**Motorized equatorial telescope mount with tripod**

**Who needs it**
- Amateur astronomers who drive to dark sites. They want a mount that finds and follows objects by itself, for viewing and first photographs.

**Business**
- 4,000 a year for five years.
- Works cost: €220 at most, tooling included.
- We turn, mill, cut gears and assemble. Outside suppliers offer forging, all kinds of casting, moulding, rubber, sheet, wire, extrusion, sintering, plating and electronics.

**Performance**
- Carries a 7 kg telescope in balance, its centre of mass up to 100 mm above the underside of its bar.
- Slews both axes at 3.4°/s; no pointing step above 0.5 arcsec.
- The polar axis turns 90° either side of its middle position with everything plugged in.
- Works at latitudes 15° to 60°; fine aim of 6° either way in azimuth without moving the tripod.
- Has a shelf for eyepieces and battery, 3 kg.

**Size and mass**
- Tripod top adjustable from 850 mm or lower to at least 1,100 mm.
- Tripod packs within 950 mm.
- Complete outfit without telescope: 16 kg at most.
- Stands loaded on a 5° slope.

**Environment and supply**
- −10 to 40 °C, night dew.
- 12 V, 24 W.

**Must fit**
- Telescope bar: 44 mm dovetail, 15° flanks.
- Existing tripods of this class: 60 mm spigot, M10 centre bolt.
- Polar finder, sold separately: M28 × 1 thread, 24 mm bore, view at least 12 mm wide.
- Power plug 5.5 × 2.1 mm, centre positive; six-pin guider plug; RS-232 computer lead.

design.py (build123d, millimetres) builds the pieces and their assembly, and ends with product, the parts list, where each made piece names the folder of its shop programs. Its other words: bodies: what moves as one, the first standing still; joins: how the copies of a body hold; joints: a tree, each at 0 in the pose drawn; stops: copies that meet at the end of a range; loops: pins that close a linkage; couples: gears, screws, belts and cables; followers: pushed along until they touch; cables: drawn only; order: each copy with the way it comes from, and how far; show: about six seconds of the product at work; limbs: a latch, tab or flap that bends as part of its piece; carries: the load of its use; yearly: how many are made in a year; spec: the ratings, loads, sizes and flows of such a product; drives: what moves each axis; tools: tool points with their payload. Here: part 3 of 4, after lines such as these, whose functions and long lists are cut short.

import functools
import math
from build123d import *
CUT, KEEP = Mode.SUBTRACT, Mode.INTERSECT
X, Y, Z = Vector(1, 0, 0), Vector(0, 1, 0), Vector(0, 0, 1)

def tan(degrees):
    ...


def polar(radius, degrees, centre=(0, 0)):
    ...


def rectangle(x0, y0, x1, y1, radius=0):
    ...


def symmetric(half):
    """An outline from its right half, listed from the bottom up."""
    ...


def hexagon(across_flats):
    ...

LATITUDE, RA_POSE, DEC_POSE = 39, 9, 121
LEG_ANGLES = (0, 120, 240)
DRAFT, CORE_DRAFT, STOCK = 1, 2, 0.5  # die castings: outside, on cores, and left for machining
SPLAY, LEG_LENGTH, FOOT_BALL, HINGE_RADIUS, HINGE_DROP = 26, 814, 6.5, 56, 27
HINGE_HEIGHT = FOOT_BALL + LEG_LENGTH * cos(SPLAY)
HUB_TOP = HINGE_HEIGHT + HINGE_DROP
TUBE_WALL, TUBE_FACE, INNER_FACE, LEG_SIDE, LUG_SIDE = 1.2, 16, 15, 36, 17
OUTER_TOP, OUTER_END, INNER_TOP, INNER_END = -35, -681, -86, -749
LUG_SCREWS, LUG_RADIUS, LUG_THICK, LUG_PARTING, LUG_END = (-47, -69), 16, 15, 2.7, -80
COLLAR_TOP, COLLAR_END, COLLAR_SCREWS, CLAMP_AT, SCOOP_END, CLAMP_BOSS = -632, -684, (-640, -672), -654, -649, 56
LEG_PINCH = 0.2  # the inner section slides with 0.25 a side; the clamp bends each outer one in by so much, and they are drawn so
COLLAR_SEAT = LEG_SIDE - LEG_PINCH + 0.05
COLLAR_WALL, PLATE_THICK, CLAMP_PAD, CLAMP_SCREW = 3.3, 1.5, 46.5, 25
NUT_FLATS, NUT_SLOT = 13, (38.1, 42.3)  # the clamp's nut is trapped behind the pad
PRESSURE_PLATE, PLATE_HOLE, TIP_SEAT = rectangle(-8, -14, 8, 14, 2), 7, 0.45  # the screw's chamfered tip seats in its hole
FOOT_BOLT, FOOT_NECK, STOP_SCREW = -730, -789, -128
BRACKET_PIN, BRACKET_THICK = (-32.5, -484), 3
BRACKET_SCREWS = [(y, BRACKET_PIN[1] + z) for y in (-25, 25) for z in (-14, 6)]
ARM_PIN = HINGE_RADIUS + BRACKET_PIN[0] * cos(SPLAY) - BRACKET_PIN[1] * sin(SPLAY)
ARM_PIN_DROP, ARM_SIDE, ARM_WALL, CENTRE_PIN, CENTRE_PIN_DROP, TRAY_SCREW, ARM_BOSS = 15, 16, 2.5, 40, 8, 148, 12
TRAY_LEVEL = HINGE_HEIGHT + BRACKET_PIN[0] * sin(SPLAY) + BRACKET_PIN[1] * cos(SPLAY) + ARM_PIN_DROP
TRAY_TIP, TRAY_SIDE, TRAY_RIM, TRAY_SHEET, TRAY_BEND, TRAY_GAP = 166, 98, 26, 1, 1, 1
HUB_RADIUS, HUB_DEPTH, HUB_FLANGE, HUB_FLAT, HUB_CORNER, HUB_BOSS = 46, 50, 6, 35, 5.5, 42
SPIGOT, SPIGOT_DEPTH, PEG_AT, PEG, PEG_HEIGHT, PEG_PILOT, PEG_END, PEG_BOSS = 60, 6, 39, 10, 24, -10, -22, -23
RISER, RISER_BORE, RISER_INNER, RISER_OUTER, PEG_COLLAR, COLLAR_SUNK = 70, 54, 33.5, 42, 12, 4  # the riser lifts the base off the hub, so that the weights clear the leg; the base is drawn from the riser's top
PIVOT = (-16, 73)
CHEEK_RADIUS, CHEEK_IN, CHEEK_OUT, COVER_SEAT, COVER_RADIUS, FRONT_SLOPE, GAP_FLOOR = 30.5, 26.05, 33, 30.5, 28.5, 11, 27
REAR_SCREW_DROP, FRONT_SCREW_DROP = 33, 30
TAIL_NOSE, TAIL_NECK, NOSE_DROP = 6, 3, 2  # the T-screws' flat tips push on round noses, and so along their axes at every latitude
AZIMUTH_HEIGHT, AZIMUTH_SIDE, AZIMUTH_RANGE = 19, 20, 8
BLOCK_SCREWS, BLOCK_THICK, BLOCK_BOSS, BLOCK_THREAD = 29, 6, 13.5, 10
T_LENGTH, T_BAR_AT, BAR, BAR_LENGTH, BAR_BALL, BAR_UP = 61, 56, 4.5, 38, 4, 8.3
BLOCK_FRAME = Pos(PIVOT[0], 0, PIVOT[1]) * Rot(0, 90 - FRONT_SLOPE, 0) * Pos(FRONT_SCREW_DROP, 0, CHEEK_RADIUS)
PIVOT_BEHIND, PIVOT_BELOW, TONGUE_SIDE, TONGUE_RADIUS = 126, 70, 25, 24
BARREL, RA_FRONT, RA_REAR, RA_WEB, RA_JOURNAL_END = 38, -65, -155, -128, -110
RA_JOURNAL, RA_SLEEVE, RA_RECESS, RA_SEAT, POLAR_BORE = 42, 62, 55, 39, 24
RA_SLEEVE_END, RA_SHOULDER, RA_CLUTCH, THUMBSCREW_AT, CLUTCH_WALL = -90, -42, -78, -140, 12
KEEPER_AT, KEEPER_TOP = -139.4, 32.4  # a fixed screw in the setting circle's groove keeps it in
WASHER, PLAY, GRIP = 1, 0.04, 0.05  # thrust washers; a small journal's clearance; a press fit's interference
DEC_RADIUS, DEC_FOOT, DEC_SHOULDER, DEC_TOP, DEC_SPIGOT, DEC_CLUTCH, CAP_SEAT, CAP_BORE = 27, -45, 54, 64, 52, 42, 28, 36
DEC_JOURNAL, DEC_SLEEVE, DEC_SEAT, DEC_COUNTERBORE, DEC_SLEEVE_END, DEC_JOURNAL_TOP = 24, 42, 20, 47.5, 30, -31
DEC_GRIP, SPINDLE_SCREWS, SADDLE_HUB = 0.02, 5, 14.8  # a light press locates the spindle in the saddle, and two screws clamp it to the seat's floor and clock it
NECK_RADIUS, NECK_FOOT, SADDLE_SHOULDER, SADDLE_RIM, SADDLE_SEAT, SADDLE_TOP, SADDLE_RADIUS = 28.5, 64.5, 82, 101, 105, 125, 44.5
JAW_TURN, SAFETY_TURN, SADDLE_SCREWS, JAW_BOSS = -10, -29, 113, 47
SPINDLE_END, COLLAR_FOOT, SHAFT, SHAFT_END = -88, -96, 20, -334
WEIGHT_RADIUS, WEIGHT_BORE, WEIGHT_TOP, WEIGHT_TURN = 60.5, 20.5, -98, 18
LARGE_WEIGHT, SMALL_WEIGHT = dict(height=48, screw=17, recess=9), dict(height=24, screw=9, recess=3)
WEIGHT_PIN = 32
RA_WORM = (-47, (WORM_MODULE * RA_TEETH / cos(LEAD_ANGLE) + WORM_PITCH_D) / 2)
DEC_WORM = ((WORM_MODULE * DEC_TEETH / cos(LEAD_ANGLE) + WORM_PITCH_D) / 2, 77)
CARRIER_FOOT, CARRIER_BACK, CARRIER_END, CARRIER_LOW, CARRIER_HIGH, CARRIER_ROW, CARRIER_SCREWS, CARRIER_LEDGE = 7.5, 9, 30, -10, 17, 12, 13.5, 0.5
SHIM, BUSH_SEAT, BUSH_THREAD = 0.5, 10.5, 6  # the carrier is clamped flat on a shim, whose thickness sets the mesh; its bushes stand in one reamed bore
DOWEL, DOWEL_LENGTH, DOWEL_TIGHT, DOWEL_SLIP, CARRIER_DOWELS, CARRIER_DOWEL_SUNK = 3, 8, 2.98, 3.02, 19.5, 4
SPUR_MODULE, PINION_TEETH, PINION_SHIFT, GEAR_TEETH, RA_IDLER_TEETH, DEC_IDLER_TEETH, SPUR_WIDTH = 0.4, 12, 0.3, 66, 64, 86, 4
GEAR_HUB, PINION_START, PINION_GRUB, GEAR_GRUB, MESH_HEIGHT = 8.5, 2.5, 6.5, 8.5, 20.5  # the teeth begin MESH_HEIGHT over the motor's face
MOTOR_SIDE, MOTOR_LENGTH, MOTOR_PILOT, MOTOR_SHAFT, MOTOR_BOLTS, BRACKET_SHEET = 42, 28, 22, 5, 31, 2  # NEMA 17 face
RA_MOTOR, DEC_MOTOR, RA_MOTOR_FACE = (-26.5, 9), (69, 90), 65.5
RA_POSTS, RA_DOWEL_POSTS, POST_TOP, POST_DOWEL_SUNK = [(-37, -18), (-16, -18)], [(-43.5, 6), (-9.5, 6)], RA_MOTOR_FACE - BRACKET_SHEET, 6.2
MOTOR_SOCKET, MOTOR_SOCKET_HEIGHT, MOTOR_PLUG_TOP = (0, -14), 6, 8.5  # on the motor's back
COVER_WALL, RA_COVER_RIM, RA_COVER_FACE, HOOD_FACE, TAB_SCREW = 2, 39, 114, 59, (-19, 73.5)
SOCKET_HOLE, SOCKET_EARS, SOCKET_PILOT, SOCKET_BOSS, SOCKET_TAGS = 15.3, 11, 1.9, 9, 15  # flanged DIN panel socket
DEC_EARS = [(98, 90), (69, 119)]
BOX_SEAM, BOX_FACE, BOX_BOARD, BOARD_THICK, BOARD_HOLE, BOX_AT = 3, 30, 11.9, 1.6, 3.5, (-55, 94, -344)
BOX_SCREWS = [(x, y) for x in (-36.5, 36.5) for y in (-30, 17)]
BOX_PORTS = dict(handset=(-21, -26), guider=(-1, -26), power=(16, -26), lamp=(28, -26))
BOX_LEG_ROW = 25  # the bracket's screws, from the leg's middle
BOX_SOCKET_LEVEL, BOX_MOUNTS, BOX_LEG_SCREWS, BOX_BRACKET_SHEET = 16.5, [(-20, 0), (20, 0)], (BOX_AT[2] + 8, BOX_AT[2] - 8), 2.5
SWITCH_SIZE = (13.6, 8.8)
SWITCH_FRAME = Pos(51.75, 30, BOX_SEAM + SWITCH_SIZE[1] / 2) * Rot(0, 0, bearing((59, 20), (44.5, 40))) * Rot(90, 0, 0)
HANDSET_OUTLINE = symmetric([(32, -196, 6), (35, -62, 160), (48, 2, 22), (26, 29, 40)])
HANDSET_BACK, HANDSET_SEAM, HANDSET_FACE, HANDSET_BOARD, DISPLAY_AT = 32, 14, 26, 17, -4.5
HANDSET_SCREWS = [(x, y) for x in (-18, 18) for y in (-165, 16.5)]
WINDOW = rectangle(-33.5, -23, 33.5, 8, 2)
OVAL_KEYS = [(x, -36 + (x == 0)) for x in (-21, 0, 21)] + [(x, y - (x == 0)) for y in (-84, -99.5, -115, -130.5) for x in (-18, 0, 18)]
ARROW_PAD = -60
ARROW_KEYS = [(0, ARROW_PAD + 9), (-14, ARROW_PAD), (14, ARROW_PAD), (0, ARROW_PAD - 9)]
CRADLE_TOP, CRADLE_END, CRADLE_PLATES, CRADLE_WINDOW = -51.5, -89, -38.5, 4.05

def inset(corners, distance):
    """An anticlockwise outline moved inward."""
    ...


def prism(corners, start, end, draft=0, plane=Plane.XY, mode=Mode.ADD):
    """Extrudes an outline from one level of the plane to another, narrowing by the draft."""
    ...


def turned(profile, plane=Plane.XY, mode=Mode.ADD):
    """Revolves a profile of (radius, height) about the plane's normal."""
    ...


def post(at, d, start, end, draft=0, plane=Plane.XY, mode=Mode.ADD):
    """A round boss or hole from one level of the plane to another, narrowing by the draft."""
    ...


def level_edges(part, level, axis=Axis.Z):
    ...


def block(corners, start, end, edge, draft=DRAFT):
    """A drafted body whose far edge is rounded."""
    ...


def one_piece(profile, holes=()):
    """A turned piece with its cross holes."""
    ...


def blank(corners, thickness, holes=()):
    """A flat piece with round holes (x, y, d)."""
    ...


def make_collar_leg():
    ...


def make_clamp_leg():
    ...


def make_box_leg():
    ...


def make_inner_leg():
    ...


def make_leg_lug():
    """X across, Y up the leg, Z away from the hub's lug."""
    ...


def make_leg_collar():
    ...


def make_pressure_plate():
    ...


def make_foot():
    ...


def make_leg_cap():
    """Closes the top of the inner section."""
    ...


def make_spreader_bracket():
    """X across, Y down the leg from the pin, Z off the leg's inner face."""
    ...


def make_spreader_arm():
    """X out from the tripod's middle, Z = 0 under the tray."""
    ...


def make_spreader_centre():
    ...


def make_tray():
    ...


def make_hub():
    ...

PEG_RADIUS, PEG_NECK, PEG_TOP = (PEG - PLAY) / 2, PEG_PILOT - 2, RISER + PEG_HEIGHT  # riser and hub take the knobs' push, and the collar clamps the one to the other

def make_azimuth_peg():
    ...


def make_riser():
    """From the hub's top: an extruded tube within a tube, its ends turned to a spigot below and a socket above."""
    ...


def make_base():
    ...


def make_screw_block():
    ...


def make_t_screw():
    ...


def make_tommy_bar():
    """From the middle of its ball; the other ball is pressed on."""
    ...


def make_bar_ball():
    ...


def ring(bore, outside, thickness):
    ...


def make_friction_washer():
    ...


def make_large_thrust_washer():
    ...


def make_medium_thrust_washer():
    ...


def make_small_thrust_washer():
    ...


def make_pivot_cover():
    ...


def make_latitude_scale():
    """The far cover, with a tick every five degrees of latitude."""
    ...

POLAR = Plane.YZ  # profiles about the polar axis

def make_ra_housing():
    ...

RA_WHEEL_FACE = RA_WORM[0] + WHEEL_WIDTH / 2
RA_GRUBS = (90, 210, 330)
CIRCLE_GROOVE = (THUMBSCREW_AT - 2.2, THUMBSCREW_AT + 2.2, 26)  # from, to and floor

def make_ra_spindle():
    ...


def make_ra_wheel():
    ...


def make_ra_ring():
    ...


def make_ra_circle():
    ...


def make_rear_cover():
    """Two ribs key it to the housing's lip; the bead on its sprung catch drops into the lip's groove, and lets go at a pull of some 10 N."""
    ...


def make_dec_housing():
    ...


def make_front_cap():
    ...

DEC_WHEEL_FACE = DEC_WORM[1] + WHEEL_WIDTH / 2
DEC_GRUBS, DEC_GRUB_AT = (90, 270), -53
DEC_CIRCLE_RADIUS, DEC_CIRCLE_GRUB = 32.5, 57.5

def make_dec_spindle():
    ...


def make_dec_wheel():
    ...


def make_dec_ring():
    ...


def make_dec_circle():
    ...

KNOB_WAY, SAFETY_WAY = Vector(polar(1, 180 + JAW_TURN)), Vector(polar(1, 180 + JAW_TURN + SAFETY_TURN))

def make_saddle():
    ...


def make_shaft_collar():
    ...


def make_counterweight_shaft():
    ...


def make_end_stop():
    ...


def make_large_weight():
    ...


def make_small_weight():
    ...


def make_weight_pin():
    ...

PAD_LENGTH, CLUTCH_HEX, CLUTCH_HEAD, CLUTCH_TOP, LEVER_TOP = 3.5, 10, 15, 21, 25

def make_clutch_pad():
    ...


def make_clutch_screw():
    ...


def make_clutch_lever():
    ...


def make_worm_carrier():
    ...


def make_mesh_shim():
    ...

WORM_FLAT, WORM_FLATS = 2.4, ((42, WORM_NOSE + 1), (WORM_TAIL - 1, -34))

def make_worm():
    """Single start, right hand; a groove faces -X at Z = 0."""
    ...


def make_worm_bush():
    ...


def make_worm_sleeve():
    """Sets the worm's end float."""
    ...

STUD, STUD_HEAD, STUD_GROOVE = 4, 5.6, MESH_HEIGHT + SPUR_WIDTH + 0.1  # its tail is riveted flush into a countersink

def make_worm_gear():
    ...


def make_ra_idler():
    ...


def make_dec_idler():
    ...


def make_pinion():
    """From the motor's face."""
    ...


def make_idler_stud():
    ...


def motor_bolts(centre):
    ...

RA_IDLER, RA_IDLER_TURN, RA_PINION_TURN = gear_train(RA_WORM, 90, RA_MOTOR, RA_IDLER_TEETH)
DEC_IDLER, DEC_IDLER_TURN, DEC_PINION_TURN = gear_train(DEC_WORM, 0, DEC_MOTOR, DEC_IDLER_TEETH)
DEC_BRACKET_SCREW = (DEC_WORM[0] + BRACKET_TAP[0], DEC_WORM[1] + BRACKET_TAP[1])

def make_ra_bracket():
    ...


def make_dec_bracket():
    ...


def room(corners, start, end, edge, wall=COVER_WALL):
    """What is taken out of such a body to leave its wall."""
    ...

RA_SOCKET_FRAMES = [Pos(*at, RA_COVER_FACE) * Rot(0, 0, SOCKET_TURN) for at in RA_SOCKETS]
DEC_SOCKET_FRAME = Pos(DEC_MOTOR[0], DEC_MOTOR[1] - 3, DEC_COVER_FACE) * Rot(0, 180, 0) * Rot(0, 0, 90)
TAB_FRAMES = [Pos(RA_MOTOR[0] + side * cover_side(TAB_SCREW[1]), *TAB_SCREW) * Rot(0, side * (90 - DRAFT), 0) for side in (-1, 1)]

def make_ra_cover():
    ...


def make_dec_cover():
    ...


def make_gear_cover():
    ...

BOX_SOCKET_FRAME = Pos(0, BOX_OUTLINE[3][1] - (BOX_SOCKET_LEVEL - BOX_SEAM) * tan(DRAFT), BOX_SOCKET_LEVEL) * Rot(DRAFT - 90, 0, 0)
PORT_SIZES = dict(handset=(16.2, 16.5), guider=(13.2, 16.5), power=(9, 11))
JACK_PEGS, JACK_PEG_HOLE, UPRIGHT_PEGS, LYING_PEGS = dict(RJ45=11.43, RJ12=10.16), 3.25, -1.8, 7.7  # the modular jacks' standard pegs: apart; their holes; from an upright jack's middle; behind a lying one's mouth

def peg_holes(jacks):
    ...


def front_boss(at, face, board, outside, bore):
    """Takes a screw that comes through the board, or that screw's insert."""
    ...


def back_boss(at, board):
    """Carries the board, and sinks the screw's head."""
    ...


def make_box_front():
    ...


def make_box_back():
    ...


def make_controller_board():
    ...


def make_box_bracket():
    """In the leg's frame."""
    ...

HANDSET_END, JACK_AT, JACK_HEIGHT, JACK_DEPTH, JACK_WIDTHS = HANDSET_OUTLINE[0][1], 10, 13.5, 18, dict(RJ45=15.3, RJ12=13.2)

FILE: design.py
JACK_MOUTH = HANDSET_END + 0.5
HANDSET_JACKS = dict(RJ45=(JACK_AT, JACK_MOUTH + LYING_PEGS), RJ12=(-JACK_AT, JACK_MOUTH + LYING_PEGS))  # for the lead to the box, and for a computer
HANDSET_BOARD_OUTLINE = symmetric([(28.5, HANDSET_END + 3.5, 2), (31.5, -62), (39, -24, 2), (39, 4, 2), (25, 22.5, 2)])
FACE_LINES = [((12, -153.5), (33, -150.5)), ((30, -38.5), (40, -37.5))]  # grooves across the face, under the keys and beside the mode keys
MAT = symmetric([(29, -140, 3), (30.5, -60), (32, -27, 3)])


def key_faces(level, margin=0):
    """Fifteen oval keys, and the four sectors of the arrow pad."""
    with BuildSketch(Plane.XY.offset(level)) as keys:
        with Locations((0, ARROW_PAD)):
            Ellipse(22 + margin, 15 + margin)
            for slope in (-33, 33):
                Rectangle(60, 2.2 - 2 * margin, rotation=slope, mode=CUT)
        with Locations(*OVAL_KEYS):
            Ellipse(7.8 + margin, 5.9 + margin)
    return keys.sketch


def jack_notches(floor, mode=Mode.ADD):
    """From the seam to that level."""
    for kind, (x, _) in HANDSET_JACKS.items():
        half = JACK_WIDTHS[kind] / 2 + 0.9
        prism(rectangle(x - half, HANDSET_END - 1.5, x + half, HANDSET_END + 4), HANDSET_SEAM + math.copysign(1, HANDSET_SEAM - floor), floor, 3.5, mode=mode)


def make_handset_front():
    with BuildPart() as part:
        add(block(HANDSET_OUTLINE, HANDSET_SEAM, HANDSET_FACE, 2.5))
        add(room(HANDSET_OUTLINE, HANDSET_SEAM, HANDSET_FACE, 0.8), mode=CUT)
        for at in HANDSET_SCREWS:
            front_boss(at, HANDSET_FACE, HANDSET_BOARD, 8, 4)
        extrude(key_faces(HANDSET_FACE - COVER_WALL, 0.25), COVER_WALL, mode=CUT)
        prism(inset(WINDOW, -0.2), HANDSET_FACE, HANDSET_FACE - 1, 3, mode=CUT)
        prism(rectangle(-29, DISPLAY_AT - 8, 29, DISPLAY_AT + 8, 1), HANDSET_FACE, HANDSET_FACE - COVER_WALL, mode=CUT)
        for (x0, y0), (x1, y1) in FACE_LINES:
            for side in (-1, 1):
                prism([(side * x0, y0), (side * x1, y1), (side * x1, y1 + 1), (side * x0, y0 + 1)], HANDSET_FACE + 1, HANDSET_FACE - 0.4, mode=CUT)
        jack_notches(HANDSET_BOARD + 0.2, CUT)
    return part.part


def make_handset_back():
    with BuildPart() as part:
        add(block(HANDSET_OUTLINE, HANDSET_SEAM, 0, 3))
        add(room(HANDSET_OUTLINE, HANDSET_SEAM, 0, 1.2), mode=CUT)
        for at in HANDSET_SCREWS:
            back_boss(at, HANDSET_BOARD)
        for at in [(x, y) for x in (-27, 27) for y in (-47, -92, -123)]:  # props under the keys
            post(at, 3.2, 1, HANDSET_BOARD, DRAFT)
        jack_notches(HANDSET_BOARD - JACK_HEIGHT - 0.3, CUT)
    return part.part


def make_keypad():
    """A translucent silicone mat, lit red from below: its skirt stands on the board, and a plunger under each key presses a switch."""
    under, board = HANDSET_FACE - COVER_WALL, HANDSET_BOARD + BOARD_THICK
    with BuildPart() as part:
        prism(MAT, board, under)
        prism(inset(MAT, 1.5), board, under - 1, mode=CUT)
        extrude(key_faces(under), 4)
        for at in OVAL_KEYS + ARROW_KEYS:
            post(at, 4, under - 1, board + 1.7, 5)
    return part.part


def make_display_window():
    return blank(WINDOW, 1)


def make_handset_board():
    return blank(HANDSET_BOARD_OUTLINE, BOARD_THICK, [(*at, BOARD_HOLE) for at in HANDSET_SCREWS] + peg_holes(HANDSET_JACKS))


def cradle_window(side, mode=Mode.ADD):
    half = CRADLE_WINDOW
    prism(rectangle(-half, LUG_SCREWS[1] - half, half, LUG_SCREWS[0] + half, half - 0.2), side * 34, side * 70, -DRAFT, Plane.XZ, mode)


def make_cradle():
    """In the leg's frame: two plates spring over the leg, and their windows catch the heads of its lug screws; two arms hold the handset under its head."""
    middle, hand = (CRADLE_TOP + CRADLE_END) / 2, 37.1
    half = [(29.3, 19.8, 0.8), (TUBE_FACE, 19.8), (TUBE_FACE, 32.2), (5.1, 36.05, 18), (-4.5, 36.05, 8), (-8.3, 34.9, 0.8), (-22, 40.2), (-22, 43, 1), (-8.6, 37.8, 4), (-4.5, 38.8, 8), (6, 38.9, 18), (18.8, 34.3, 2), (18.8, 22.5, 0.8),
            (29.3, 22.5, 0.8), (29.3, hand + 2.7, 3), (61, hand + 2.7, 3), (61, 34.5, 1), (58.3, 34.5), (58.3, hand, 0.5), (HANDSET_BACK, hand, 0.5)]
    section = half + [(x, -y, *r) for x, y, *r in reversed(half)]
    with BuildPart() as part:
        for end in (CRADLE_PLATES, CRADLE_END):
            prism(section[::-1], middle, end, DRAFT / 2)
        prism([(-21, CRADLE_END, 5), (70, CRADLE_END), (70, CRADLE_TOP), (14, CRADLE_TOP, 1), (11, CRADLE_PLATES, 3), (-21, CRADLE_PLATES, 5), (-22, middle)], -50, 50, plane=Plane.XZ, mode=KEEP)
        for side in (-1, 1):
            cradle_window(side, CUT)
    return part.part


# ---- Bought parts
def screw(d, length, head, height, socket=0, dome=0, point=0):
    """A round-headed screw, its shank toward -Z; socket: across the flats of its key, else a cross recess."""
    tip = [(0.1 * d, -length), (d / 2, point - length)] if point else [(0.38 * d, -length), (d / 2, 0.12 * d - length)]
    with BuildPart() as part:
        turned([(0, -length), *tip, (d / 2, 0), (head / 2, 0), (head / 2, height, dome or 0.1 * d), (0, height)])
        if socket:
            prism(hexagon(socket), height, 0.45 * height, mode=CUT)
        else:
            for wide, long in ((0.1, 0.45), (0.45, 0.1)):
                prism(rectangle(-wide * d, -long * d, wide * d, long * d), height, 0.45 * height, mode=CUT)
    return part.part


def cap_screw(d, length):
    return screw(d, length, {3: 5.5, 4: 7}[d], d, socket={3: 2.5, 4: 3}[d])


def pan_screw(d, length):
    return screw(d, length, {3: 5.6, 4: 8}[d], {3: 2.4, 4: 3.1}[d], dome=0.42 * d)


def button_screw(length):
    """M5."""
    return screw(5, length, 9.5, 2.75, socket=3, dome=2.3)


def dowel_pin():
    return one_piece([(0, 0), (DOWEL / 2 - 0.3, 0), (DOWEL / 2, 0.3), (DOWEL / 2, DOWEL_LENGTH - 0.3), (DOWEL / 2 - 0.3, DOWEL_LENGTH), (0, DOWEL_LENGTH)])


def tapping_screw(d, length):
    return screw(d, length, round(1.9 * d, 1), 0.83 * d, dome=0.36 * d, point=0.8 * d)


def countersunk_screw(length):
    with BuildPart() as part:
        turned([(0, -length), (1.2, -length), (1.5, 0.3 - length), (1.5, -1.86), (3.36, 0), (0, 0)])
        prism(hexagon(2), 0, -1.3, mode=CUT)
    return part.part


def grub_screw(d, length):
    with BuildPart() as part:
        turned([(0, -length), (0.38 * d, -length), (d / 2, 0.12 * d - length), (d / 2, 0), (0, 0)])
        prism(hexagon(d / 2), 0, -0.39 * length, mode=CUT)
    return part.part


def hex_body(across_flats, height):
    prism(hexagon(across_flats), 0, height)
    edge = 0.062 * across_flats
    turned([(0, 0), (across_flats / 2, 0), (0.58 * across_flats, edge), (0.58 * across_flats, height - edge), (across_flats / 2, height), (0, height)], mode=KEEP)


def hex_bolt(d, length):
    with BuildPart() as part:
        hex_body(*{8: (13, 5.3), 10: (16, 6.4)}[d])
        turned([(0, -length), (d / 2 - 0.6, -length), (d / 2, 0.6 - length), (d / 2, 0), (0, 0)])
    return part.part


def nut(d, across_flats, height, insert=0):
    with BuildPart() as part:
        hex_body(across_flats, height)
        if insert:
            post((0, 0), 0.94 * across_flats, height, insert, 15)
        post((0, 0), d, 0, 20, mode=CUT)
    return part.part


def wing_nut():
    with BuildPart() as part:
        turned([(0, 0), (7.5, 0), (6, 11), (0, 11)])
        prism(symmetric([(6, 1), (15, 9, 2), (15, 17, 3), (8, 17, 2), (5, 10)]), -1.8, 1.8, plane=Plane.XZ)
        post((0, 0), 8, 0, 20, mode=CUT)
    return part.part


def knob_stud(d, length):
    turned([(0, -length), (0.38 * d, -length), (d / 2, 0.12 * d - length), (d / 2, 0), (0, 0)])


def wing_screw(d, length, span, height, hub, thick):
    with BuildPart() as part:
        prism(symmetric([(hub / 2, 0.3 * height), (span / 2, 0.45 * height, 2), (span / 2, 0.9 * height, 2), (span / 5, height, span)]), -thick / 2, thick / 2, plane=Plane.XZ)
        post((0, 0), hub, 0, 0.8 * height, 5)
        knob_stud(d, length)
    return part.part


def star_knob(d, length, across, hub, neck, height, lobes=6):
    with BuildPart() as part:
        with BuildSketch(Plane.XY.offset(neck)) as star:
            Circle(across / 2)
            with PolarLocations(0.68 * across, lobes, 180 / lobes):
                Circle(0.26 * across, mode=CUT)
            fillet(star.vertices(), 0.06 * across)
        extrude(amount=height - neck)
        fillet(level_edges(part, height), 1.2)
        post((0, 0), hub, 0, neck)
        turned(rectangle(0.17 * across, height - 0.6, 0.2 * across, height + 1), mode=CUT)
        knob_stud(d, length)
    return part.part


def round_knob(d, length, across, hub, neck, height, flutes=0):
    with BuildPart() as part:
        collar = [(hub / 2, 0), (hub / 2, neck), (across / 2, neck, 0.6)] if neck else [(across / 2, 0, 0.6)]
        turned([(0, 0), *collar, (across / 2, height, 0.08 * across), (0.31 * across, height), (0.29 * across, height - 0.4), (0, height - 0.4)])
        for k in range(flutes):
            prism([(across / 2 - 0.3, 0), (across / 2 + 0.3, -0.6), (across / 2 + 0.3, 0.6)], neck, height, plane=Plane.XY.rotated((0, 0, 360 * k / flutes)), mode=CUT)
        knob_stud(d, length)
    return part.part


def clinch_nut():
    return one_piece([(2.5, -0.9), (3.2, -0.9), (3.2, 0), (4.35, 0), (4.35, 2), (2.5, 2)])


def e_clip():
    with BuildPart() as part:
        post((0, 0), 7, 0, 0.6)
        post((0, 0), 3.2, 0, 0.6, mode=CUT)
        prism(rectangle(0, -1.35, 4, 1.35), 0, 0.6, mode=CUT)
    return part.part


MOTOR_BACK = Pos(*MOTOR_SOCKET, -MOTOR_LENGTH) * Rot(180, 0, 0)
MOTOR_PLUG = symmetric([(6.9, -2), (6.9, 1.4), (1.5, 1.4), (1.5, 2.2)])


def stepper_case():
    side = MOTOR_SIDE / 2
    with BuildPart() as part:
        prism(symmetric([(side - 4, -side), (side, 4 - side), (side, side - 4), (side - 4, side)]), 0, -MOTOR_LENGTH)
        post((0, 0), MOTOR_PILOT, 0, 2)
        post((0, 0), MOTOR_SHAFT + 0.06, 2, -MOTOR_LENGTH + 2, mode=CUT)
        for at in motor_bolts((0, 0)):
            post(at, 3, 0, -5, mode=CUT)
        back = Plane(MOTOR_BACK)
        prism(rectangle(-8, -3, 8, 3), 0, MOTOR_SOCKET_HEIGHT, plane=back)
        prism(MOTOR_PLUG, 1, MOTOR_SOCKET_HEIGHT, plane=back, mode=CUT)
    return part.part


def motor_plug():
    """A 2 mm crimp housing, keyed by its rib."""
    with BuildPart() as part:
        prism(inset(MOTOR_PLUG, -0.02), 1, MOTOR_PLUG_TOP)  # with its contacts sprung
    return part.part


def stepper_rotor():
    """The motor is ordered with a short shaft and a flat."""
    with BuildPart() as part:
        turned([(0, 2.1 - MOTOR_LENGTH), (MOTOR_SHAFT / 2, 2.1 - MOTOR_LENGTH), (MOTOR_SHAFT / 2, 9.2), (2.2, 9.5), (0, 9.5)])
        prism(rectangle(2, -3, 3, 3), 3, 10, mode=CUT)
    return part.part


def din_socket():
    with BuildPart() as part:
        prism([(-SOCKET_EARS - 7.2, 0, 3), (0, -11.3, 9), (SOCKET_EARS + 7.2, 0, 3), (0, 11.3, 9)], 0, 1)
        post((0, 0), 15, 0, -10)
        for k in range(8):  # solder tags
            prism(rectangle(3.6, -0.7, 4, 0.7), -10, -SOCKET_TAGS, plane=Plane.XY.rotated((0, 0, 45 * k)))
        post((0, 0), 13, 1, -8.5, mode=CUT)
        for side in (-1, 1):
            post((side * SOCKET_EARS, 0), 2.4, 0, 1, mode=CUT)
    return part.part


PLUG_AXIS, PLUG_TAIL = 13, 23


def din_plug():
    """From the socket's flange; the cable leaves along X."""
    ribs = [p for k in range(4) for p in ((5.2 - 0.4 * k, 10 + 3.2 * k), (5.2 - 0.4 * k, 12 + 3.2 * k), (3.5, 12 + 3.2 * k), (3.5, 13.2 + 3.2 * k))]
    with BuildPart() as part:
        turned([(0, -8), (6.5, -8), (6.5, 1), (8, 1), (8, 4), (9, 4), (9, 21, 2), (0, 21)])
        turned([(0, 0), (5.2, 0), *ribs[1:-1], (3.5, PLUG_TAIL), (0, PLUG_TAIL)], Plane.YZ.shift_origin((0, 0, PLUG_AXIS)))
    return part.part


def modular_socket(kind, wide, high, deep, upright=True):
    """From Z = 0 with its mouth up; an upright one has its board below, a lying one beside it at +Y."""
    mouth = dict(RJ45=11.7, RJ12=9.9)[kind]
    board = Plane((0, UPRIGHT_PEGS, 0), X, -Z) if upright else Plane((0, high / 2, deep - LYING_PEGS), X, Y)
    with BuildPart() as part:
        prism(rectangle(-wide / 2, -high / 2, wide / 2, high / 2), 0, deep)
        prism(rectangle(-mouth / 2, -4, mouth / 2, 4), deep, deep - 12, mode=CUT)
        for side in (-1, 1):
            post((side * JACK_PEGS[kind] / 2, 0), 3.1, 0, 3, 2, board)
    return part.part


def modular_plug():
    """From the socket's mouth."""
    with BuildPart() as part:
        prism(rectangle(-5.87, -4.02, 5.87, 4.02), -12, 9)  # with its contacts and latch sprung
        post((0, 0), 7.5, 9, 15, 8)
    return part.part


def power_socket():
    wide, high = PORT_SIZES["power"]
    with BuildPart() as part:
        prism(rectangle(-wide / 2, -high / 2, wide / 2, high / 2), 0, 16.5)
        turned(rectangle(1, 7, 3.15, 17), mode=CUT)
    return part.part


def rocker_switch():
    with BuildPart() as part:
        prism(rectangle(*[sign * (size / 2 + 0.02) for sign in (-1, 1) for size in SWITCH_SIZE]), 0, -10)  # with its ears sprung
        prism(rectangle(-7.5, -5.2, 7.5, 5.2, 0.6), 0, 1.5)
        prism([(-5.5, 1), (5.5, 1), (5.5, 2), (0, 2.6), (-5.5, 4.2)], -3.4, 3.4, plane=Plane.XZ)
    return part.part

def lamp():
    """A 3 mm LED on its spacer."""
    return one_piece([(0, 0), (2.2, 0), (2.2, 13), (1.5, 13), (1.5, 17.5, 1.4), (0, 17.5)])


def display():
    return blank(rectangle(-33, -13.5, 33, 13.5), 5)


# ---- Where everything stands
def facing(point, way):
    """A place whose Z points that way."""
    return Plane(point, z_dir=way).location


def spot(frame, *point):
    return [round(v, 3) for v in (frame * Pos(*point)).position]


def way(frame, direction=Z):
    return [round(v, 6) for v in (frame * Pos(direction)).position - frame.position]


def places(frames, *inner):
    return [frame * place for frame in frames for place in inner]


OVER = Rot(180, 0, 0)
LEGS = [Rot(0, 0, a) * Pos(HINGE_RADIUS, 0, HINGE_HEIGHT) * Rot(0, -SPLAY, 0) for a in LEG_ANGLES]
FRONT_LEG, HALF_TURN = LEGS[2], Rot(0, 0, 180)
ARMS = [Rot(0, 0, a) * Pos(0, 0, TRAY_LEVEL) for a in LEG_ANGLES]
BRACKET = Plane((-TUBE_FACE, 0, BRACKET_PIN[1]), Y, -X).location
LUG = Plane((0, LUG_SIDE, 0), -X, Y).location
CLAMP = Pos(0, LEG_SIDE - LEG_PINCH, CLAMP_AT) * Rot(-90, 0, 0)
PINCHED = {side: Pos(0, 0, OUTER_TOP) * Rot(side * math.degrees(LEG_PINCH / (CLAMP_AT - OUTER_TOP)), 0, 0) * Pos(0, 0, -OUTER_TOP) for side in (-1, 1)}
ARM_PINS = [(Pos(x, 0, -drop) * Rot(90, 0, 0), ARM_SIDE - (drop - 4) * tan(DRAFT / 2)) for x, drop in ((CENTRE_PIN, CENTRE_PIN_DROP), (ARM_PIN, ARM_PIN_DROP))]
HUB = Pos(0, 0, HUB_TOP)
HEAD = HUB * Pos(0, 0, RISER)
ALTITUDE = HEAD * Pos(PIVOT[0], 0, PIVOT[1])
PIVOT_SIDES = [ALTITUDE * Rot(90, 0, 0), ALTITUDE * Rot(-90, 0, 0) * HALF_TURN]
T_SCREWS = [ALTITUDE * Pos(-TAIL_NOSE, 0, -REAR_SCREW_DROP) * Rot(0, -90, 0), HEAD * BLOCK_FRAME * Pos(0, 0, TAIL_NOSE - CHEEK_RADIUS) * HALF_TURN]
BARS = places(T_SCREWS, Pos(BAR_UP, 0, T_BAR_AT) * Rot(0, -90, 0))
AZIMUTH_KNOBS = [HEAD * facing((PEG_AT, side * (PEG_RADIUS + 35), AZIMUTH_HEIGHT), side * Y) for side in (-1, 1)]
POLE = ALTITUDE * Rot(0, -LATITUDE, 0) * Pos(PIVOT_BEHIND, 0, PIVOT_BELOW)
HOUR = POLE * Rot(RA_POSE, 0, 0)
POLE_AXIS, HOUR_AXIS = POLE * POLAR.location, HOUR * POLAR.location
THUMBSCREW = POLE * Pos(THUMBSCREW_AT, 0, CIRCLE_GROOVE[2] + 8)
SADDLE = HOUR * Rot(0, 0, DEC_POSE)
RA_DRIVE, DEC_DRIVE = HOUR * Plane.XZ.location, SADDLE * Plane.XZ.location
WORMS = [RA_DRIVE * Pos(*RA_WORM) * Rot(0, 0, 90), DEC_DRIVE * Pos(*DEC_WORM)]
CARRIERS = [WORMS[0] * OVER, WORMS[1]]
GEARS = [WORMS[0] * Pos(0, 0, RA_MOTOR_FACE - MESH_HEIGHT - SPUR_WIDTH), WORMS[1] * Pos(0, 0, CARRIER_END + MESH_HEIGHT + SPUR_WIDTH) * OVER]
on_plates = lambda ra, dec, ra_turn=0, dec_turn=0: [RA_DRIVE * Pos(*ra, RA_MOTOR_FACE) * Rot(0, 0, ra_turn) * OVER, DEC_DRIVE * Pos(*dec, CARRIER_END) * Rot(0, 0, dec_turn)]
MOTORS, ROTORS = on_plates(RA_MOTOR, DEC_MOTOR), on_plates(RA_MOTOR, DEC_MOTOR, RA_PINION_TURN, DEC_PINION_TURN)
STUDS = on_plates(RA_IDLER, DEC_IDLER, RA_IDLER_TURN, DEC_IDLER_TURN)
CLUTCHES = [POLE * Pos(RA_CLUTCH, 0, RA_SLEEVE / 2) * HALF_TURN, HOUR * Pos(0, DEC_SLEEVE / 2, DEC_CLUTCH) * Rot(-90, 0, 0) * Rot(0, 0, 90)]
SHIMS = places(CARRIERS, Plane((-CARRIER_FOOT, 0, 0), Z, -X).location)
DOWELS = places(CARRIERS, *[facing((-CARRIER_FOOT - SHIM - CARRIER_DOWEL_SUNK, CARRIER_ROW, side * CARRIER_DOWELS), X) for side in (-1, 1)]) + [RA_DRIVE * Pos(*at, POST_TOP - POST_DOWEL_SUNK) for at in RA_DOWEL_POSTS]
MOTOR_PLUGS = places(MOTORS, MOTOR_BACK)
SADDLE_KNOB, SAFETY_SCREW = SADDLE * facing(KNOB_WAY * 57 + Z * SADDLE_SCREWS, KNOB_WAY), SADDLE * facing(SAFETY_WAY * 52 + Z * SADDLE_SCREWS, SAFETY_WAY)
SMALL_TOP = WEIGHT_TOP - LARGE_WEIGHT["height"] - 0.5
WEIGHTS = [HOUR * Rot(0, 0, WEIGHT_TURN) * Pos(0, 0, top) for top in (WEIGHT_TOP, SMALL_TOP)]
WEIGHT_PINS = [frame * Pos(SHAFT / 2, 0, -size["screw"]) * Rot(0, 90, 0) for frame, size in zip(WEIGHTS, (LARGE_WEIGHT, SMALL_WEIGHT))]
BOX = FRONT_LEG * Plane(BOX_AT, Y, X).location
HANDSET = FRONT_LEG * Plane((HANDSET_BACK, 0, 0), Y, X).location
SOCKETS = [*places([RA_DRIVE], *RA_SOCKET_FRAMES), DEC_DRIVE * DEC_SOCKET_FRAME, BOX * BOX_SOCKET_FRAME]
PLUGS = [socket * Rot(0, 0, turn) for socket, turn in zip(SOCKETS, (170, -3, 0, 0))]
PORTS = {name: BOX * Pos(*at, BOX_BOARD + BOARD_THICK) for name, at in BOX_PORTS.items()}
HANDSET_JACK, COMPUTER_JACK = (HANDSET * Pos(x, JACK_MOUTH + JACK_DEPTH, HANDSET_BOARD - JACK_HEIGHT / 2) * Rot(90, 0, 0) for x, _ in HANDSET_JACKS.values())
HANDSET_PLUGS = [PORTS["handset"] * Pos(0, 0, 16.5), HANDSET_JACK * Pos(0, 0, JACK_DEPTH)]

if __name__ == "__main__":
    lug, collar_leg, clamp_leg, inner_leg, collar, plate, foot, leg_cap = make_leg_lug(), make_collar_leg(), make_clamp_leg(), make_inner_leg(), make_leg_collar(), make_pressure_plate(), make_foot(), make_leg_cap()
    bracket, arm, t_screw, bar, bar_ball, friction_washer = make_spreader_bracket(), make_spreader_arm(), make_t_screw(), make_tommy_bar(), make_bar_ball(), make_friction_washer()
    medium_washer, small_washer, pad, clutch_screw, lever, weight_pin = make_medium_thrust_washer(), make_small_thrust_washer(), make_clutch_pad(), make_clutch_screw(), make_clutch_lever(), make_weight_pin()
    carrier, worm, bush, sleeve, gear, pinion, stud = make_worm_carrier(), make_worm(), make_worm_bush(), make_worm_sleeve(), make_worm_gear(), make_pinion(), make_idler_stud()
    lug_screw, leg_screw, bracket_screw, shell_screw, socket_screw = tapping_screw(4.2, 13), tapping_screw(4.2, 9.5), tapping_screw(3.5, 9.5), tapping_screw(2.9, 13), tapping_screw(2.2, 9.5)
    hinge_bolt, hinge_washer, hinge_nut, foot_bolt, foot_nut, pin, pin_nut = hex_bolt(8, 80), ring(8.4, 16, 1.6), wing_nut(), hex_bolt(8, 45), nut(8, NUT_FLATS, 6.8), pan_screw(4, 40), nut(4, 7, 3.2, 5)
    clamp_nut, clamp_screw, tray_screw, tray_nut, weight_screw = nut(8, NUT_FLATS, 4), wing_screw(8, CLAMP_SCREW, 48, 24, 13, 9), wing_screw(5, 16, 22, 12, 10, 2.5), clinch_nut(), wing_screw(8, 25, 32, 12, 13, 8)
    large_washer, block_screw, azimuth_knob, lever_screw, locknut = ring(10.5, 20, 2), cap_screw(4, 16), round_knob(8, 35, 26, 14, 6, 20), countersunk_screw(8), nut(12, 18, 6)
    dowel, ring_grub, gear_grub, motor_screw, post_screw, cover_screw = dowel_pin(), grub_screw(4, 5), grub_screw(3, 4), cap_screw(3, 6), cap_screw(4, 10), pan_screw(3, 5)
    box_screw, handset_screw, handset_insert, spindle_screw = tapping_screw(3.5, 13), pan_screw(3, 8), one_piece(rectangle(1.5, -4, 2, 0)), button_screw(16)
    case, rotor, clip, socket, plug, handset_plug, lead_plug, shim = stepper_case(), stepper_rotor(), e_clip(), din_socket(), din_plug(), modular_plug(), motor_plug(), make_mesh_shim()
    assembly = Compound(children=[
        HUB * make_hub(),  # Hub-1
        HUB * make_riser(),  # Riser-1
        HUB * Pos(PEG_AT, 0, 0) * make_azimuth_peg(),  # Azimuth peg-1
        *[place * lug for place in places(LEGS, LUG, HALF_TURN * LUG)],  # Leg lug
        *[leg * PINCHED[-1] * HALF_TURN * collar_leg for leg in LEGS],  # Collar leg section
        *[leg * PINCHED[1] * clamp_leg for leg in LEGS[:2]],  # Clamp leg section
        FRONT_LEG * PINCHED[1] * make_box_leg(),  # Box leg section-1
        *[leg * inner_leg for leg in LEGS],  # Inner leg section
        *[leg * collar for leg in LEGS],  # Leg collar
        *[place * plate for place in places(LEGS, CLAMP)],  # Pressure plate
        *[place * clamp_nut for place in places(LEGS, Plane((0, NUT_SLOT[1] - 4, CLAMP_AT), Z, Y).location)],  # Clamp nut
        *[place * clamp_screw for place in places(LEGS, CLAMP * Pos(0, 0, PLATE_THICK - TIP_SEAT + CLAMP_SCREW) * Rot(0, 0, 50))],  # Leg clamp screw
        *[leg * foot for leg in LEGS],  # Foot
        *[leg * Pos(0, 0, INNER_TOP) * leg_cap for leg in LEGS],  # Leg cap
        *[place * lug_screw for place in places(LEGS, *[facing((0, side * LEG_SIDE, z), side * Y) for side in (1, -1) for z in LUG_SCREWS])],  # Lug screw
        *[place * leg_screw for place in places(LEGS, *[facing((0, (COLLAR_TOP - z - 4) * tan(DRAFT / 2) - COLLAR_SEAT - COLLAR_WALL, z), -Y) for z in COLLAR_SCREWS])],  # Collar screw
        *[leg * facing((INNER_FACE, 0, STOP_SCREW), X) * leg_screw for leg in LEGS],  # Stop screw
        *[leg * Plane((INNER_FACE, 0, FOOT_BOLT), Y, X).location * foot_bolt for leg in LEGS],  # Foot bolt
        *[leg * Plane((-INNER_FACE, 0, FOOT_BOLT), Y, -X).location * foot_nut for leg in LEGS],  # Foot nut
        *[place * hinge_washer for place in places(LEGS, LUG * Pos(0, 0, LUG_THICK), HALF_TURN * LUG * Pos(0, 0, LUG_THICK))],  # Hinge washer
        *[leg * LUG * Pos(0, 0, LUG_THICK + 1.6) * hinge_bolt for leg in LEGS],  # Hinge bolt
        *[leg * HALF_TURN * LUG * Pos(0, 0, LUG_THICK + 1.6) * Rot(0, 0, 90) * hinge_nut for leg in LEGS],  # Hinge wing nut
        *[leg * BRACKET * bracket for leg in LEGS],  # Spreader bracket
        *[place * bracket_screw for place in places(LEGS, *[PINCHED[y // abs(y)] * facing((-TUBE_FACE - BRACKET_THICK, y, z), -X) for y, z in BRACKET_SCREWS])],  # Bracket screw
        *[place * arm for place in ARMS],  # Spreader arm
        ARMS[0] * make_spreader_centre(),  # Spreader centre-1
        *[place * pin for place in places(ARMS, *[at * Pos(0, 0, side) for at, side in ARM_PINS])],  # Spreader pin
        *[place * pin_nut for place in places(ARMS, *[at * OVER * Pos(0, 0, side) for at, side in ARM_PINS])],  # Spreader nut
        ARMS[0] * make_tray(),  # Tray-1
        *[place * Pos(TRAY_SCREW, 0, TRAY_SHEET) * tray_nut for place in ARMS],  # Tray nut
        *[place * Pos(TRAY_SCREW, 0, -ARM_BOSS) * OVER * tray_screw for place in ARMS],  # Tray screw
        HEAD * make_base(),  # Base-1
        HUB * Pos(0, 0, -HUB_BOSS) * OVER * large_washer,  # Centre washer-1
        HUB * Pos(0, 0, -HUB_BOSS - 2) * OVER * star_knob(10, 60 + RISER, 42, 20, 7, 21),  # Centre knob-1
        *[place * azimuth_knob for place in AZIMUTH_KNOBS],  # Azimuth knob
        HEAD * BLOCK_FRAME * make_screw_block(),  # Screw block-1
        *[HEAD * BLOCK_FRAME * Pos(0, side * BLOCK_SCREWS, BLOCK_THICK) * block_screw for side in (-1, 1)],  # Block screw
        *[place * t_screw for place in T_SCREWS],  # T-screw
        *[place * bar for place in BARS],  # Tommy bar
        *[place * Pos(0, 0, BAR_LENGTH) * bar_ball for place in BARS],  # Bar ball
        *[side * Pos(0, 0, TONGUE_SIDE) * friction_washer for side in PIVOT_SIDES],  # Friction washer
        PIVOT_SIDES[0] * Pos(0, 0, COVER_SEAT) * large_washer,  # Pivot washer-1
        PIVOT_SIDES[0] * Pos(0, 0, COVER_SEAT + 2) * hex_bolt(10, 75),  # Pivot bolt-1
        PIVOT_SIDES[1] * Pos(0, 0, COVER_SEAT) * nut(10, 16, 8.4, 11.4),  # Pivot nut-1
        PIVOT_SIDES[0] * Pos(0, 0, COVER_SEAT) * make_pivot_cover(),  # Pivot cover-1
        PIVOT_SIDES[1] * Pos(0, 0, COVER_SEAT) * make_latitude_scale(),  # Latitude scale-1
        POLE * make_ra_housing(),  # RA housing-1
        POLE_AXIS * make_ra_circle(),  # RA circle-1
        THUMBSCREW * round_knob(4, 8, 9, 9, 0, 7, 16),  # Circle thumbscrew-1
        POLE * facing((KEEPER_AT, KEEPER_TOP, 0), Y) * countersunk_screw(6),  # Circle keeper screw-1
        POLE_AXIS * make_rear_cover(),  # Rear cover-1
        HOUR_AXIS * Rot(0, 0, 90) * make_ra_wheel(),  # RA worm wheel-1
        POLE_AXIS * Pos(0, 0, RA_FRONT) * make_large_thrust_washer(),  # Large thrust washer-1
        *[place * medium_washer for place in (HOUR_AXIS * Pos(0, 0, RA_WHEEL_FACE), HOUR_AXIS * Pos(0, 0, RA_WEB - WASHER), HOUR * Pos(0, 0, DEC_SHOULDER))],  # Medium thrust washer
        *[SADDLE * Pos(0, 0, z) * small_washer for z in (DEC_WHEEL_FACE, DEC_FOOT - WASHER)],  # Small thrust washer
        HOUR_AXIS * make_ra_spindle(),  # RA spindle-1
        POLE_AXIS * make_ra_ring(),  # RA retaining ring-1
        *[POLE_AXIS * facing((*polar(23, a), THUMBSCREW_AT), polar(1, a)) * ring_grub for a in RA_GRUBS],  # Ring grub screw
        HOUR * make_dec_housing(),  # Dec housing-1
        HOUR_AXIS * Pos(0, 0, CAP_SEAT) * make_front_cap(),  # Front cap-1
        HOUR * make_dec_circle(),  # Dec circle-1
        HOUR * facing((0, DEC_SPIGOT / 2 + 4, DEC_CIRCLE_GRUB), Y) * gear_grub,  # Circle grub screw-1
        SADDLE * make_dec_wheel(),  # Dec worm wheel-1
        SADDLE * Rot(0, 0, JAW_TURN) * make_dec_spindle(),  # Dec spindle-1
        SADDLE * make_dec_ring(),  # Dec retaining ring-1
        *[SADDLE * facing((*polar(16, a), DEC_GRUB_AT), polar(1, a)) * ring_grub for a in DEC_GRUBS],  # Ring grub screw
        SADDLE * make_saddle(),  # Saddle-1
        *[SADDLE * Pos(*polar(side * SPINDLE_SCREWS, JAW_TURN), SADDLE_RIM) * spindle_screw for side in (-1, 1)],  # Spindle screw
        SADDLE_KNOB * Rot(0, 0, 15) * star_knob(8, 35, 32, 15, 8, 19),  # Saddle knob-1
        SAFETY_SCREW * round_knob(6, 25, 12, 12, 0, 8, 20),  # Safety screw-1
        HOUR * Rot(0, 0, -8) * make_shaft_collar(),  # Shaft collar-1
        SADDLE * make_counterweight_shaft(),  # Counterweight shaft-1
        SADDLE * Pos(0, 0, SHAFT_END) * make_end_stop(),  # End stop-1
        WEIGHTS[0] * make_large_weight(),  # Large counterweight-1
        WEIGHTS[1] * make_small_weight(),  # Small counterweight-1
        *[place * weight_pin for place in WEIGHT_PINS],  # Weight pin
        *[place * Pos(0, 0, WEIGHT_PIN + 25) * weight_screw for place in WEIGHT_PINS],  # Weight screw
        *[place * pad for place in CLUTCHES],  # Clutch pad
        *[place * clutch_screw for place in CLUTCHES],  # Clutch screw
        *[place * lever for place in CLUTCHES],  # Clutch lever
        *[place * Pos(0, 0, LEVER_TOP) * lever_screw for place in CLUTCHES],  # Lever screw
        *[place * carrier for place in CARRIERS],  # Worm carrier
        *[place * block_screw for place in places(CARRIERS, *[facing((CARRIER_LEDGE, CARRIER_ROW, side * CARRIER_SCREWS), X) for side in (-1, 1)])],  # Carrier screw
        *[place * shim for place in SHIMS],  # Mesh shim
        *[place * dowel for place in DOWELS],  # Dowel pin
        *[place * worm for place in WORMS],  # Worm
        *[place * OVER * bush for place in WORMS],  # Worm bush
        *[place * sleeve for place in WORMS],  # Worm sleeve
        *[place * Pos(0, 0, CARRIER_END + under) * locknut for place, under in zip(WORMS, (0, BRACKET_SHEET))],  # Sleeve locknut
        *[place * gear for place in GEARS],  # Worm spur gear
        *[place * facing((WORM_FLAT + 4, 0, GEAR_GRUB), X) * gear_grub for place in GEARS],  # Gear grub screw
        RA_DRIVE * Pos(0, 0, POST_TOP) * make_ra_bracket(),  # RA motor bracket-1
        DEC_DRIVE * Pos(0, 0, CARRIER_END) * make_dec_bracket(),  # Dec motor bracket-1
        *[RA_DRIVE * Pos(*at, RA_MOTOR_FACE) * post_screw for at in RA_POSTS],  # RA bracket screw
        DEC_DRIVE * Pos(*DEC_BRACKET_SCREW, CARRIER_END + BRACKET_SHEET) * motor_screw,  # Dec bracket screw-1
        *[place * case for place in MOTORS],  # Stepper motor
        *[place * rotor for place in ROTORS],  # Stepper rotor
        *[place * lead_plug for place in MOTOR_PLUGS],  # Motor plug
        *[place * motor_screw for place in places(MOTORS, *[Pos(*at, BRACKET_SHEET) for at in motor_bolts((0, 0))])],  # Motor screw
        *[place * pinion for place in ROTORS],  # Pinion
        *[place * facing((2 + 4, 0, PINION_GRUB), X) * gear_grub for place in ROTORS],  # Gear grub screw
        *[place * stud for place in STUDS],  # Idler stud
        STUDS[0] * Pos(0, 0, MESH_HEIGHT) * make_ra_idler(),  # RA idler gear-1
        STUDS[1] * Pos(0, 0, MESH_HEIGHT) * make_dec_idler(),  # Dec idler gear-1
        *[place * Pos(0, 0, STUD_GROOVE + 0.05) * clip for place in STUDS],  # Idler clip
        RA_DRIVE * make_ra_cover(),  # RA motor cover-1
        *[RA_DRIVE * place * cover_screw for place in TAB_FRAMES],  # RA cover screw
        DEC_DRIVE * make_dec_cover(),  # Dec motor cover-1
        DEC_DRIVE * make_gear_cover(),  # Dec gear cover-1
        *[DEC_DRIVE * Pos(*at, CARRIER_END + BRACKET_SHEET + 2.5) * shell_screw for at in DEC_EARS],  # Dec cover screw
        *[place * socket for place in SOCKETS],  # DIN socket
        *[place * socket_screw for place in places(SOCKETS, Pos(-SOCKET_EARS, 0, 1), Pos(SOCKET_EARS, 0, 1))],  # Socket screw
        *[place * plug for place in PLUGS],  # DIN plug
        FRONT_LEG * make_box_bracket(),  # Box bracket-1
        *[FRONT_LEG * PINCHED[1] * facing((-TUBE_FACE - BOX_BRACKET_SHEET, BOX_LEG_ROW, z), -X) * box_screw for z in BOX_LEG_SCREWS],  # Box screw
        *[BOX * Pos(*at, -BOX_BRACKET_SHEET) * OVER * box_screw for at in BOX_MOUNTS],  # Box screw
        BOX * make_box_front(),  # Control box front-1
        BOX * make_box_back(),  # Control box back-1
        BOX * Pos(0, 0, BOX_BOARD) * make_controller_board(),  # Controller board-1
        *[BOX * Pos(*at, BOX_BOARD - 2) * OVER * shell_screw for at in BOX_SCREWS],  # Shell screw
        PORTS["handset"] * modular_socket("RJ45", *PORT_SIZES["handset"], 16.5),  # Handset port-1
        PORTS["guider"] * modular_socket("RJ12", *PORT_SIZES["guider"], 16.5),  # Guider port-1
        PORTS["power"] * power_socket(),  # Power jack-1
        PORTS["lamp"] * lamp(),  # Power lamp-1
        BOX * SWITCH_FRAME * rocker_switch(),  # Power switch-1
        FRONT_LEG * make_cradle(),  # Handset cradle-1
        HANDSET * make_handset_front(),  # Handset front-1
        HANDSET * make_handset_back(),  # Handset back-1
        HANDSET * make_keypad(),  # Keypad-1
        HANDSET * Pos(0, 0, HANDSET_FACE - 1) * make_display_window(),  # Display window-1
        HANDSET * Pos(0, 0, HANDSET_BOARD) * make_handset_board(),  # Handset board-1
        HANDSET * Pos(0, DISPLAY_AT - 1, HANDSET_BOARD + BOARD_THICK) * display(),  # Display-1
        HANDSET_JACK * modular_socket("RJ45", JACK_WIDTHS["RJ45"], JACK_HEIGHT, JACK_DEPTH, upright=False),  # Handset jack-1
        COMPUTER_JACK * modular_socket("RJ12", JACK_WIDTHS["RJ12"], JACK_HEIGHT, JACK_DEPTH, upright=False),  # Computer jack-1
        *[HANDSET * Pos(*at, HANDSET_BOARD + BOARD_THICK) * OVER * handset_insert for at in HANDSET_SCREWS],  # Handset insert
        *[HANDSET * Pos(*at, HANDSET_BOARD - 2) * OVER * handset_screw for at in HANDSET_SCREWS],  # Handset screw
        *[place * handset_plug for place in HANDSET_PLUGS],  # Handset plug
    ])


def copies(name, *numbers):
    return [f"{name}-{n}" for n in numbers]


def made(finish, material, *names, **more):
    return {name: {"folder": name.lower().replace(" ", "_").replace("-", "_"), "material": material, "finish": finish, **more} for name in names}


def bought(kind, *names, **more):
    return {name: {"bought": kind, **more} for name in names}


def thread(male, d, pitch, start, end):
    return {"male": male, "d": d, "pitch": pitch, "from": list(start), "to": list(end)}


def tapped(holes):
    coarse = {3: 0.5, 4: 0.7, 5: 0.8, 6: 1, 8: 1.25, 10: 1.5, 14: 2}
    return [thread(False, h["tap"], h.get("pitch") or coarse[h["tap"]], h["at"], Vector(h["at"]) + Vector(h["along"]) * h["tap_depth"]) for h in holes if "tap" in h]


def hand_screw(kind, d, pitch, length, grams, finish="black plastic"):
    return dict(bought=kind, finish=finish, material="steel", grams=grams, threads=[thread(True, d, pitch, (0, 0, 0), (0, 0, -length))])


WHITE, BLACK = "#f2f1ec paint", "#161618 plastic"
STEPPER = "hybrid stepper motor NEMA 17 42x42x28, 1.8 deg, 0.8 A, 0.2 N m"
PIECES = {
    **made(WHITE, "aluminium A380", "Hub", "Base", "Screw block", "RA housing", "Dec housing", "Saddle", "Shaft collar", "Worm carrier"),
    **made(WHITE, "cast iron", "Large counterweight", "Small counterweight"),
    **made("aluminium", "aluminium 6063-T6", "Collar leg section", "Clamp leg section", "Box leg section", "Inner leg section", "Riser"),
    **made("aluminium", "aluminium 6061-T6", "RA spindle", "RA retaining ring", "Dec retaining ring"),
    **made("aluminium", "aluminium 7075-T6", "RA worm wheel", "Dec worm wheel"),
    **made("#3f9a2c anodised aluminium", "aluminium 6061-T6", "RA circle", "Dec circle"),
    **made("chrome", "free-cutting steel 11SMnPb30", "T-screw", "Bar ball", "Counterweight shaft", "End stop"),
    **made("chrome", "bolt steel 23MnB4", "Tommy bar"),
    **made("zinc steel", "free-cutting steel 11SMnPb30", "Azimuth peg", "Dec spindle"),
    **made("zinc steel", "cold-heading steel C10C", "Idler stud", set=True),
    **made("brass", "brass C360", "Worm", "Worm spur gear", "RA idler gear", "Dec idler gear", "Pinion", "Clutch screw", "Clutch pad", "Weight pin"),
    **made("bronze", "phosphor bronze", "Worm bush", "Worm sleeve"),
    **made("brass", "brass C260", "Mesh shim"),
    **made("#6b3f22 plastic", "phenolic laminate", "Friction washer"),
    **made("white plastic", "PTFE", "Large thrust washer", "Medium thrust washer", "Small thrust washer"),
    **made("#101012 paint", "steel DC01", "Tray", "Box bracket"),
    **made("zinc steel", "steel DC01", "Pressure plate", "RA motor bracket", "Dec motor bracket"),
    **made(BLACK, "PA6-GF30", "Leg lug", "Leg collar", "Foot", "Spreader bracket", "Spreader arm", "Spreader centre", "Clutch lever"),
    **made(BLACK, "TPE", "Leg cap", "Front cap"),
    **made(BLACK, "ABS", "Pivot cover", "Latitude scale", "RA motor cover", "Dec motor cover", "Dec gear cover", "Control box front", "Control box back", "Handset cradle"),
    **made("#55565a plastic", "ABS", "Handset front", "Handset back"),
    **made("#f2f1ec plastic", "ABS", "Rear cover"),
    **made("#e8e8e6 rubber", "silicone", "Keypad"),
    **made("clear", "acrylic", "Display window"),
    **made("green", "FR4", "Controller board", "Handset board"),
    **bought("TAPPING 4.2x13", "Lug screw", finish="zinc steel"),
    **bought("TAPPING 4.2x9.5", "Collar screw", "Stop screw", finish="zinc steel"),
    **bought("TAPPING 3.5x13", "Box screw"),
    **bought("TAPPING 3.5x9.5", "Bracket screw"),
    **bought("TAPPING 2.9x13", "Dec cover screw", "Shell screw"),
    **bought("TAPPING 2.2x9.5", "Socket screw"),
    **bought("ISO4017 M8x45", "Foot bolt", finish="zinc steel"),
    **bought("ISO4017 M8x80", "Hinge bolt", finish="zinc steel"),
    **bought("ISO4017 M10x75", "Pivot bolt"),
    **bought("ISO4032 M8", "Foot nut", finish="zinc steel"),
    **bought("ISO7040 M10", "Pivot nut"),
    **bought("ISO4035 M12x1", "Sleeve locknut"),
    **bought("ISO10511 M4", "Spreader nut", finish="zinc steel"),
    **bought("ISO7089 M8", "Hinge washer", finish="zinc steel"),
    **bought("ISO7089 M10", "Centre washer", "Pivot washer", finish="zinc steel"),
    **bought("ISO7045 M4x40", "Spreader pin", finish="zinc steel"),
    **bought("ISO7045 M3x8", "Handset screw"),
    **bought("ISO7045 M3x5", "RA cover screw"),
    **bought("ISO4762 M4x16", "Block screw", "Carrier screw", finish="zinc steel"),
    **bought("ISO4762 M4x10", "RA bracket screw"),
    **bought("ISO4762 M3x6", "Motor screw", "Dec bracket screw"),
    **bought("ISO10642 M3x8", "Lever screw"),
    **bought("ISO10642 M3x6", "Circle keeper screw"),
    **bought("ISO7380 M5x16", "Spindle screw"),
    **bought("ISO2338 3x8", "Dowel pin"),
    **bought("ISO4026 M4x5", "Ring grub screw"),
    **bought("ISO4026 M3x4", "Gear grub screw", "Circle grub screw"),
    **bought("ISO4035 M8", "Clamp nut"),
    **bought("INSERT M3x4", "Handset insert"),
    **bought("CLINCH M5", "Tray nut"),
    **bought("DIN6799 3.2", "Idler clip"),
    **bought("wing nut M8, plastic wings", "Hinge wing nut", finish=BLACK, material="steel", grams=7, threads=[thread(False, 8, 1.25, (0, 0, 0), (0, 0, 11))]),
    "Leg clamp screw": hand_screw("wing screw M8x25, plastic grip 48", 8, 1.25, CLAMP_SCREW, 22),
    "Weight screw": hand_screw("wing screw M8x25, plastic grip 32", 8, 1.25, 25, 16),
    "Tray screw": hand_screw("wing screw M5x16", 5, 0.8, 16, 7, "blackened steel"),
    "Centre knob": hand_screw("star knob M10x130", 10, 1.5, 60 + RISER, 97),
    "Saddle knob": hand_screw("star knob M8x35", 8, 1.25, 35, 28),
    "Azimuth knob": hand_screw("round knob M8x35", 8, 1.25, 35, 24),
    "Safety screw": hand_screw("knurled thumb screw M6x25", 6, 1, 25, 12, "chrome"),
    "Circle thumbscrew": hand_screw("knurled thumb screw M4x8", 4, 0.7, 8, 4, "chrome"),
    **bought(STEPPER, "Stepper motor", finish="blackened steel", material="steel", grams=185, threads=[thread(False, 3, 0.5, (*at, 0), (*at, -5)) for at in motor_bolts((0, 0))]),
    **bought(STEPPER, "Stepper rotor", finish="steel", material="steel", grams=5),
    **bought("crimp plug, 2 mm pitch, 6 ways, keyed, 2 A", "Motor plug", finish="white plastic", material="PA6", grams=0.5),
    **bought("DIN panel socket, 8 pins, 2 A", "DIN socket", finish="chrome", material="steel", grams=6),
    **bought("right-angle DIN plug, 8 pins, 2 A, moulded on its cable", "DIN plug", finish=BLACK, material="PVC", grams=12),
    **bought("RJ45 socket, vertical", "Handset port", finish=BLACK, material="PBT-GF30", grams=4),
    **bought("RJ45 socket, right-angle", "Handset jack", finish=BLACK, material="PBT-GF30", grams=4),
    **bought("RJ12 socket, right-angle", "Computer jack", finish=BLACK, material="PBT-GF30", grams=3),
    **bought("RJ12 socket, vertical", "Guider port", finish=BLACK, material="PBT-GF30", grams=3),
    **bought("RJ45 plug on its coiled lead", "Handset plug", finish="#b4b6b8 plastic", material="PC", grams=2),
    **bought("DC jack 5.5x2.1, vertical, 12 V 3 A", "Power jack", finish=BLACK, material="PBT-GF30", grams=2),
    **bought("red LED 3 mm on a spacer", "Power lamp", finish="red plastic", material="PC", grams=0.4),
    **bought("snap-in rocker switch 15x10, 3 A", "Power switch", finish=BLACK, material="PA6", grams=2),
    **bought("LCD module, 16 x 2 characters, I2C, 5 V", "Display", finish="#cfeea0 plastic", material="glass", grams=15),
}
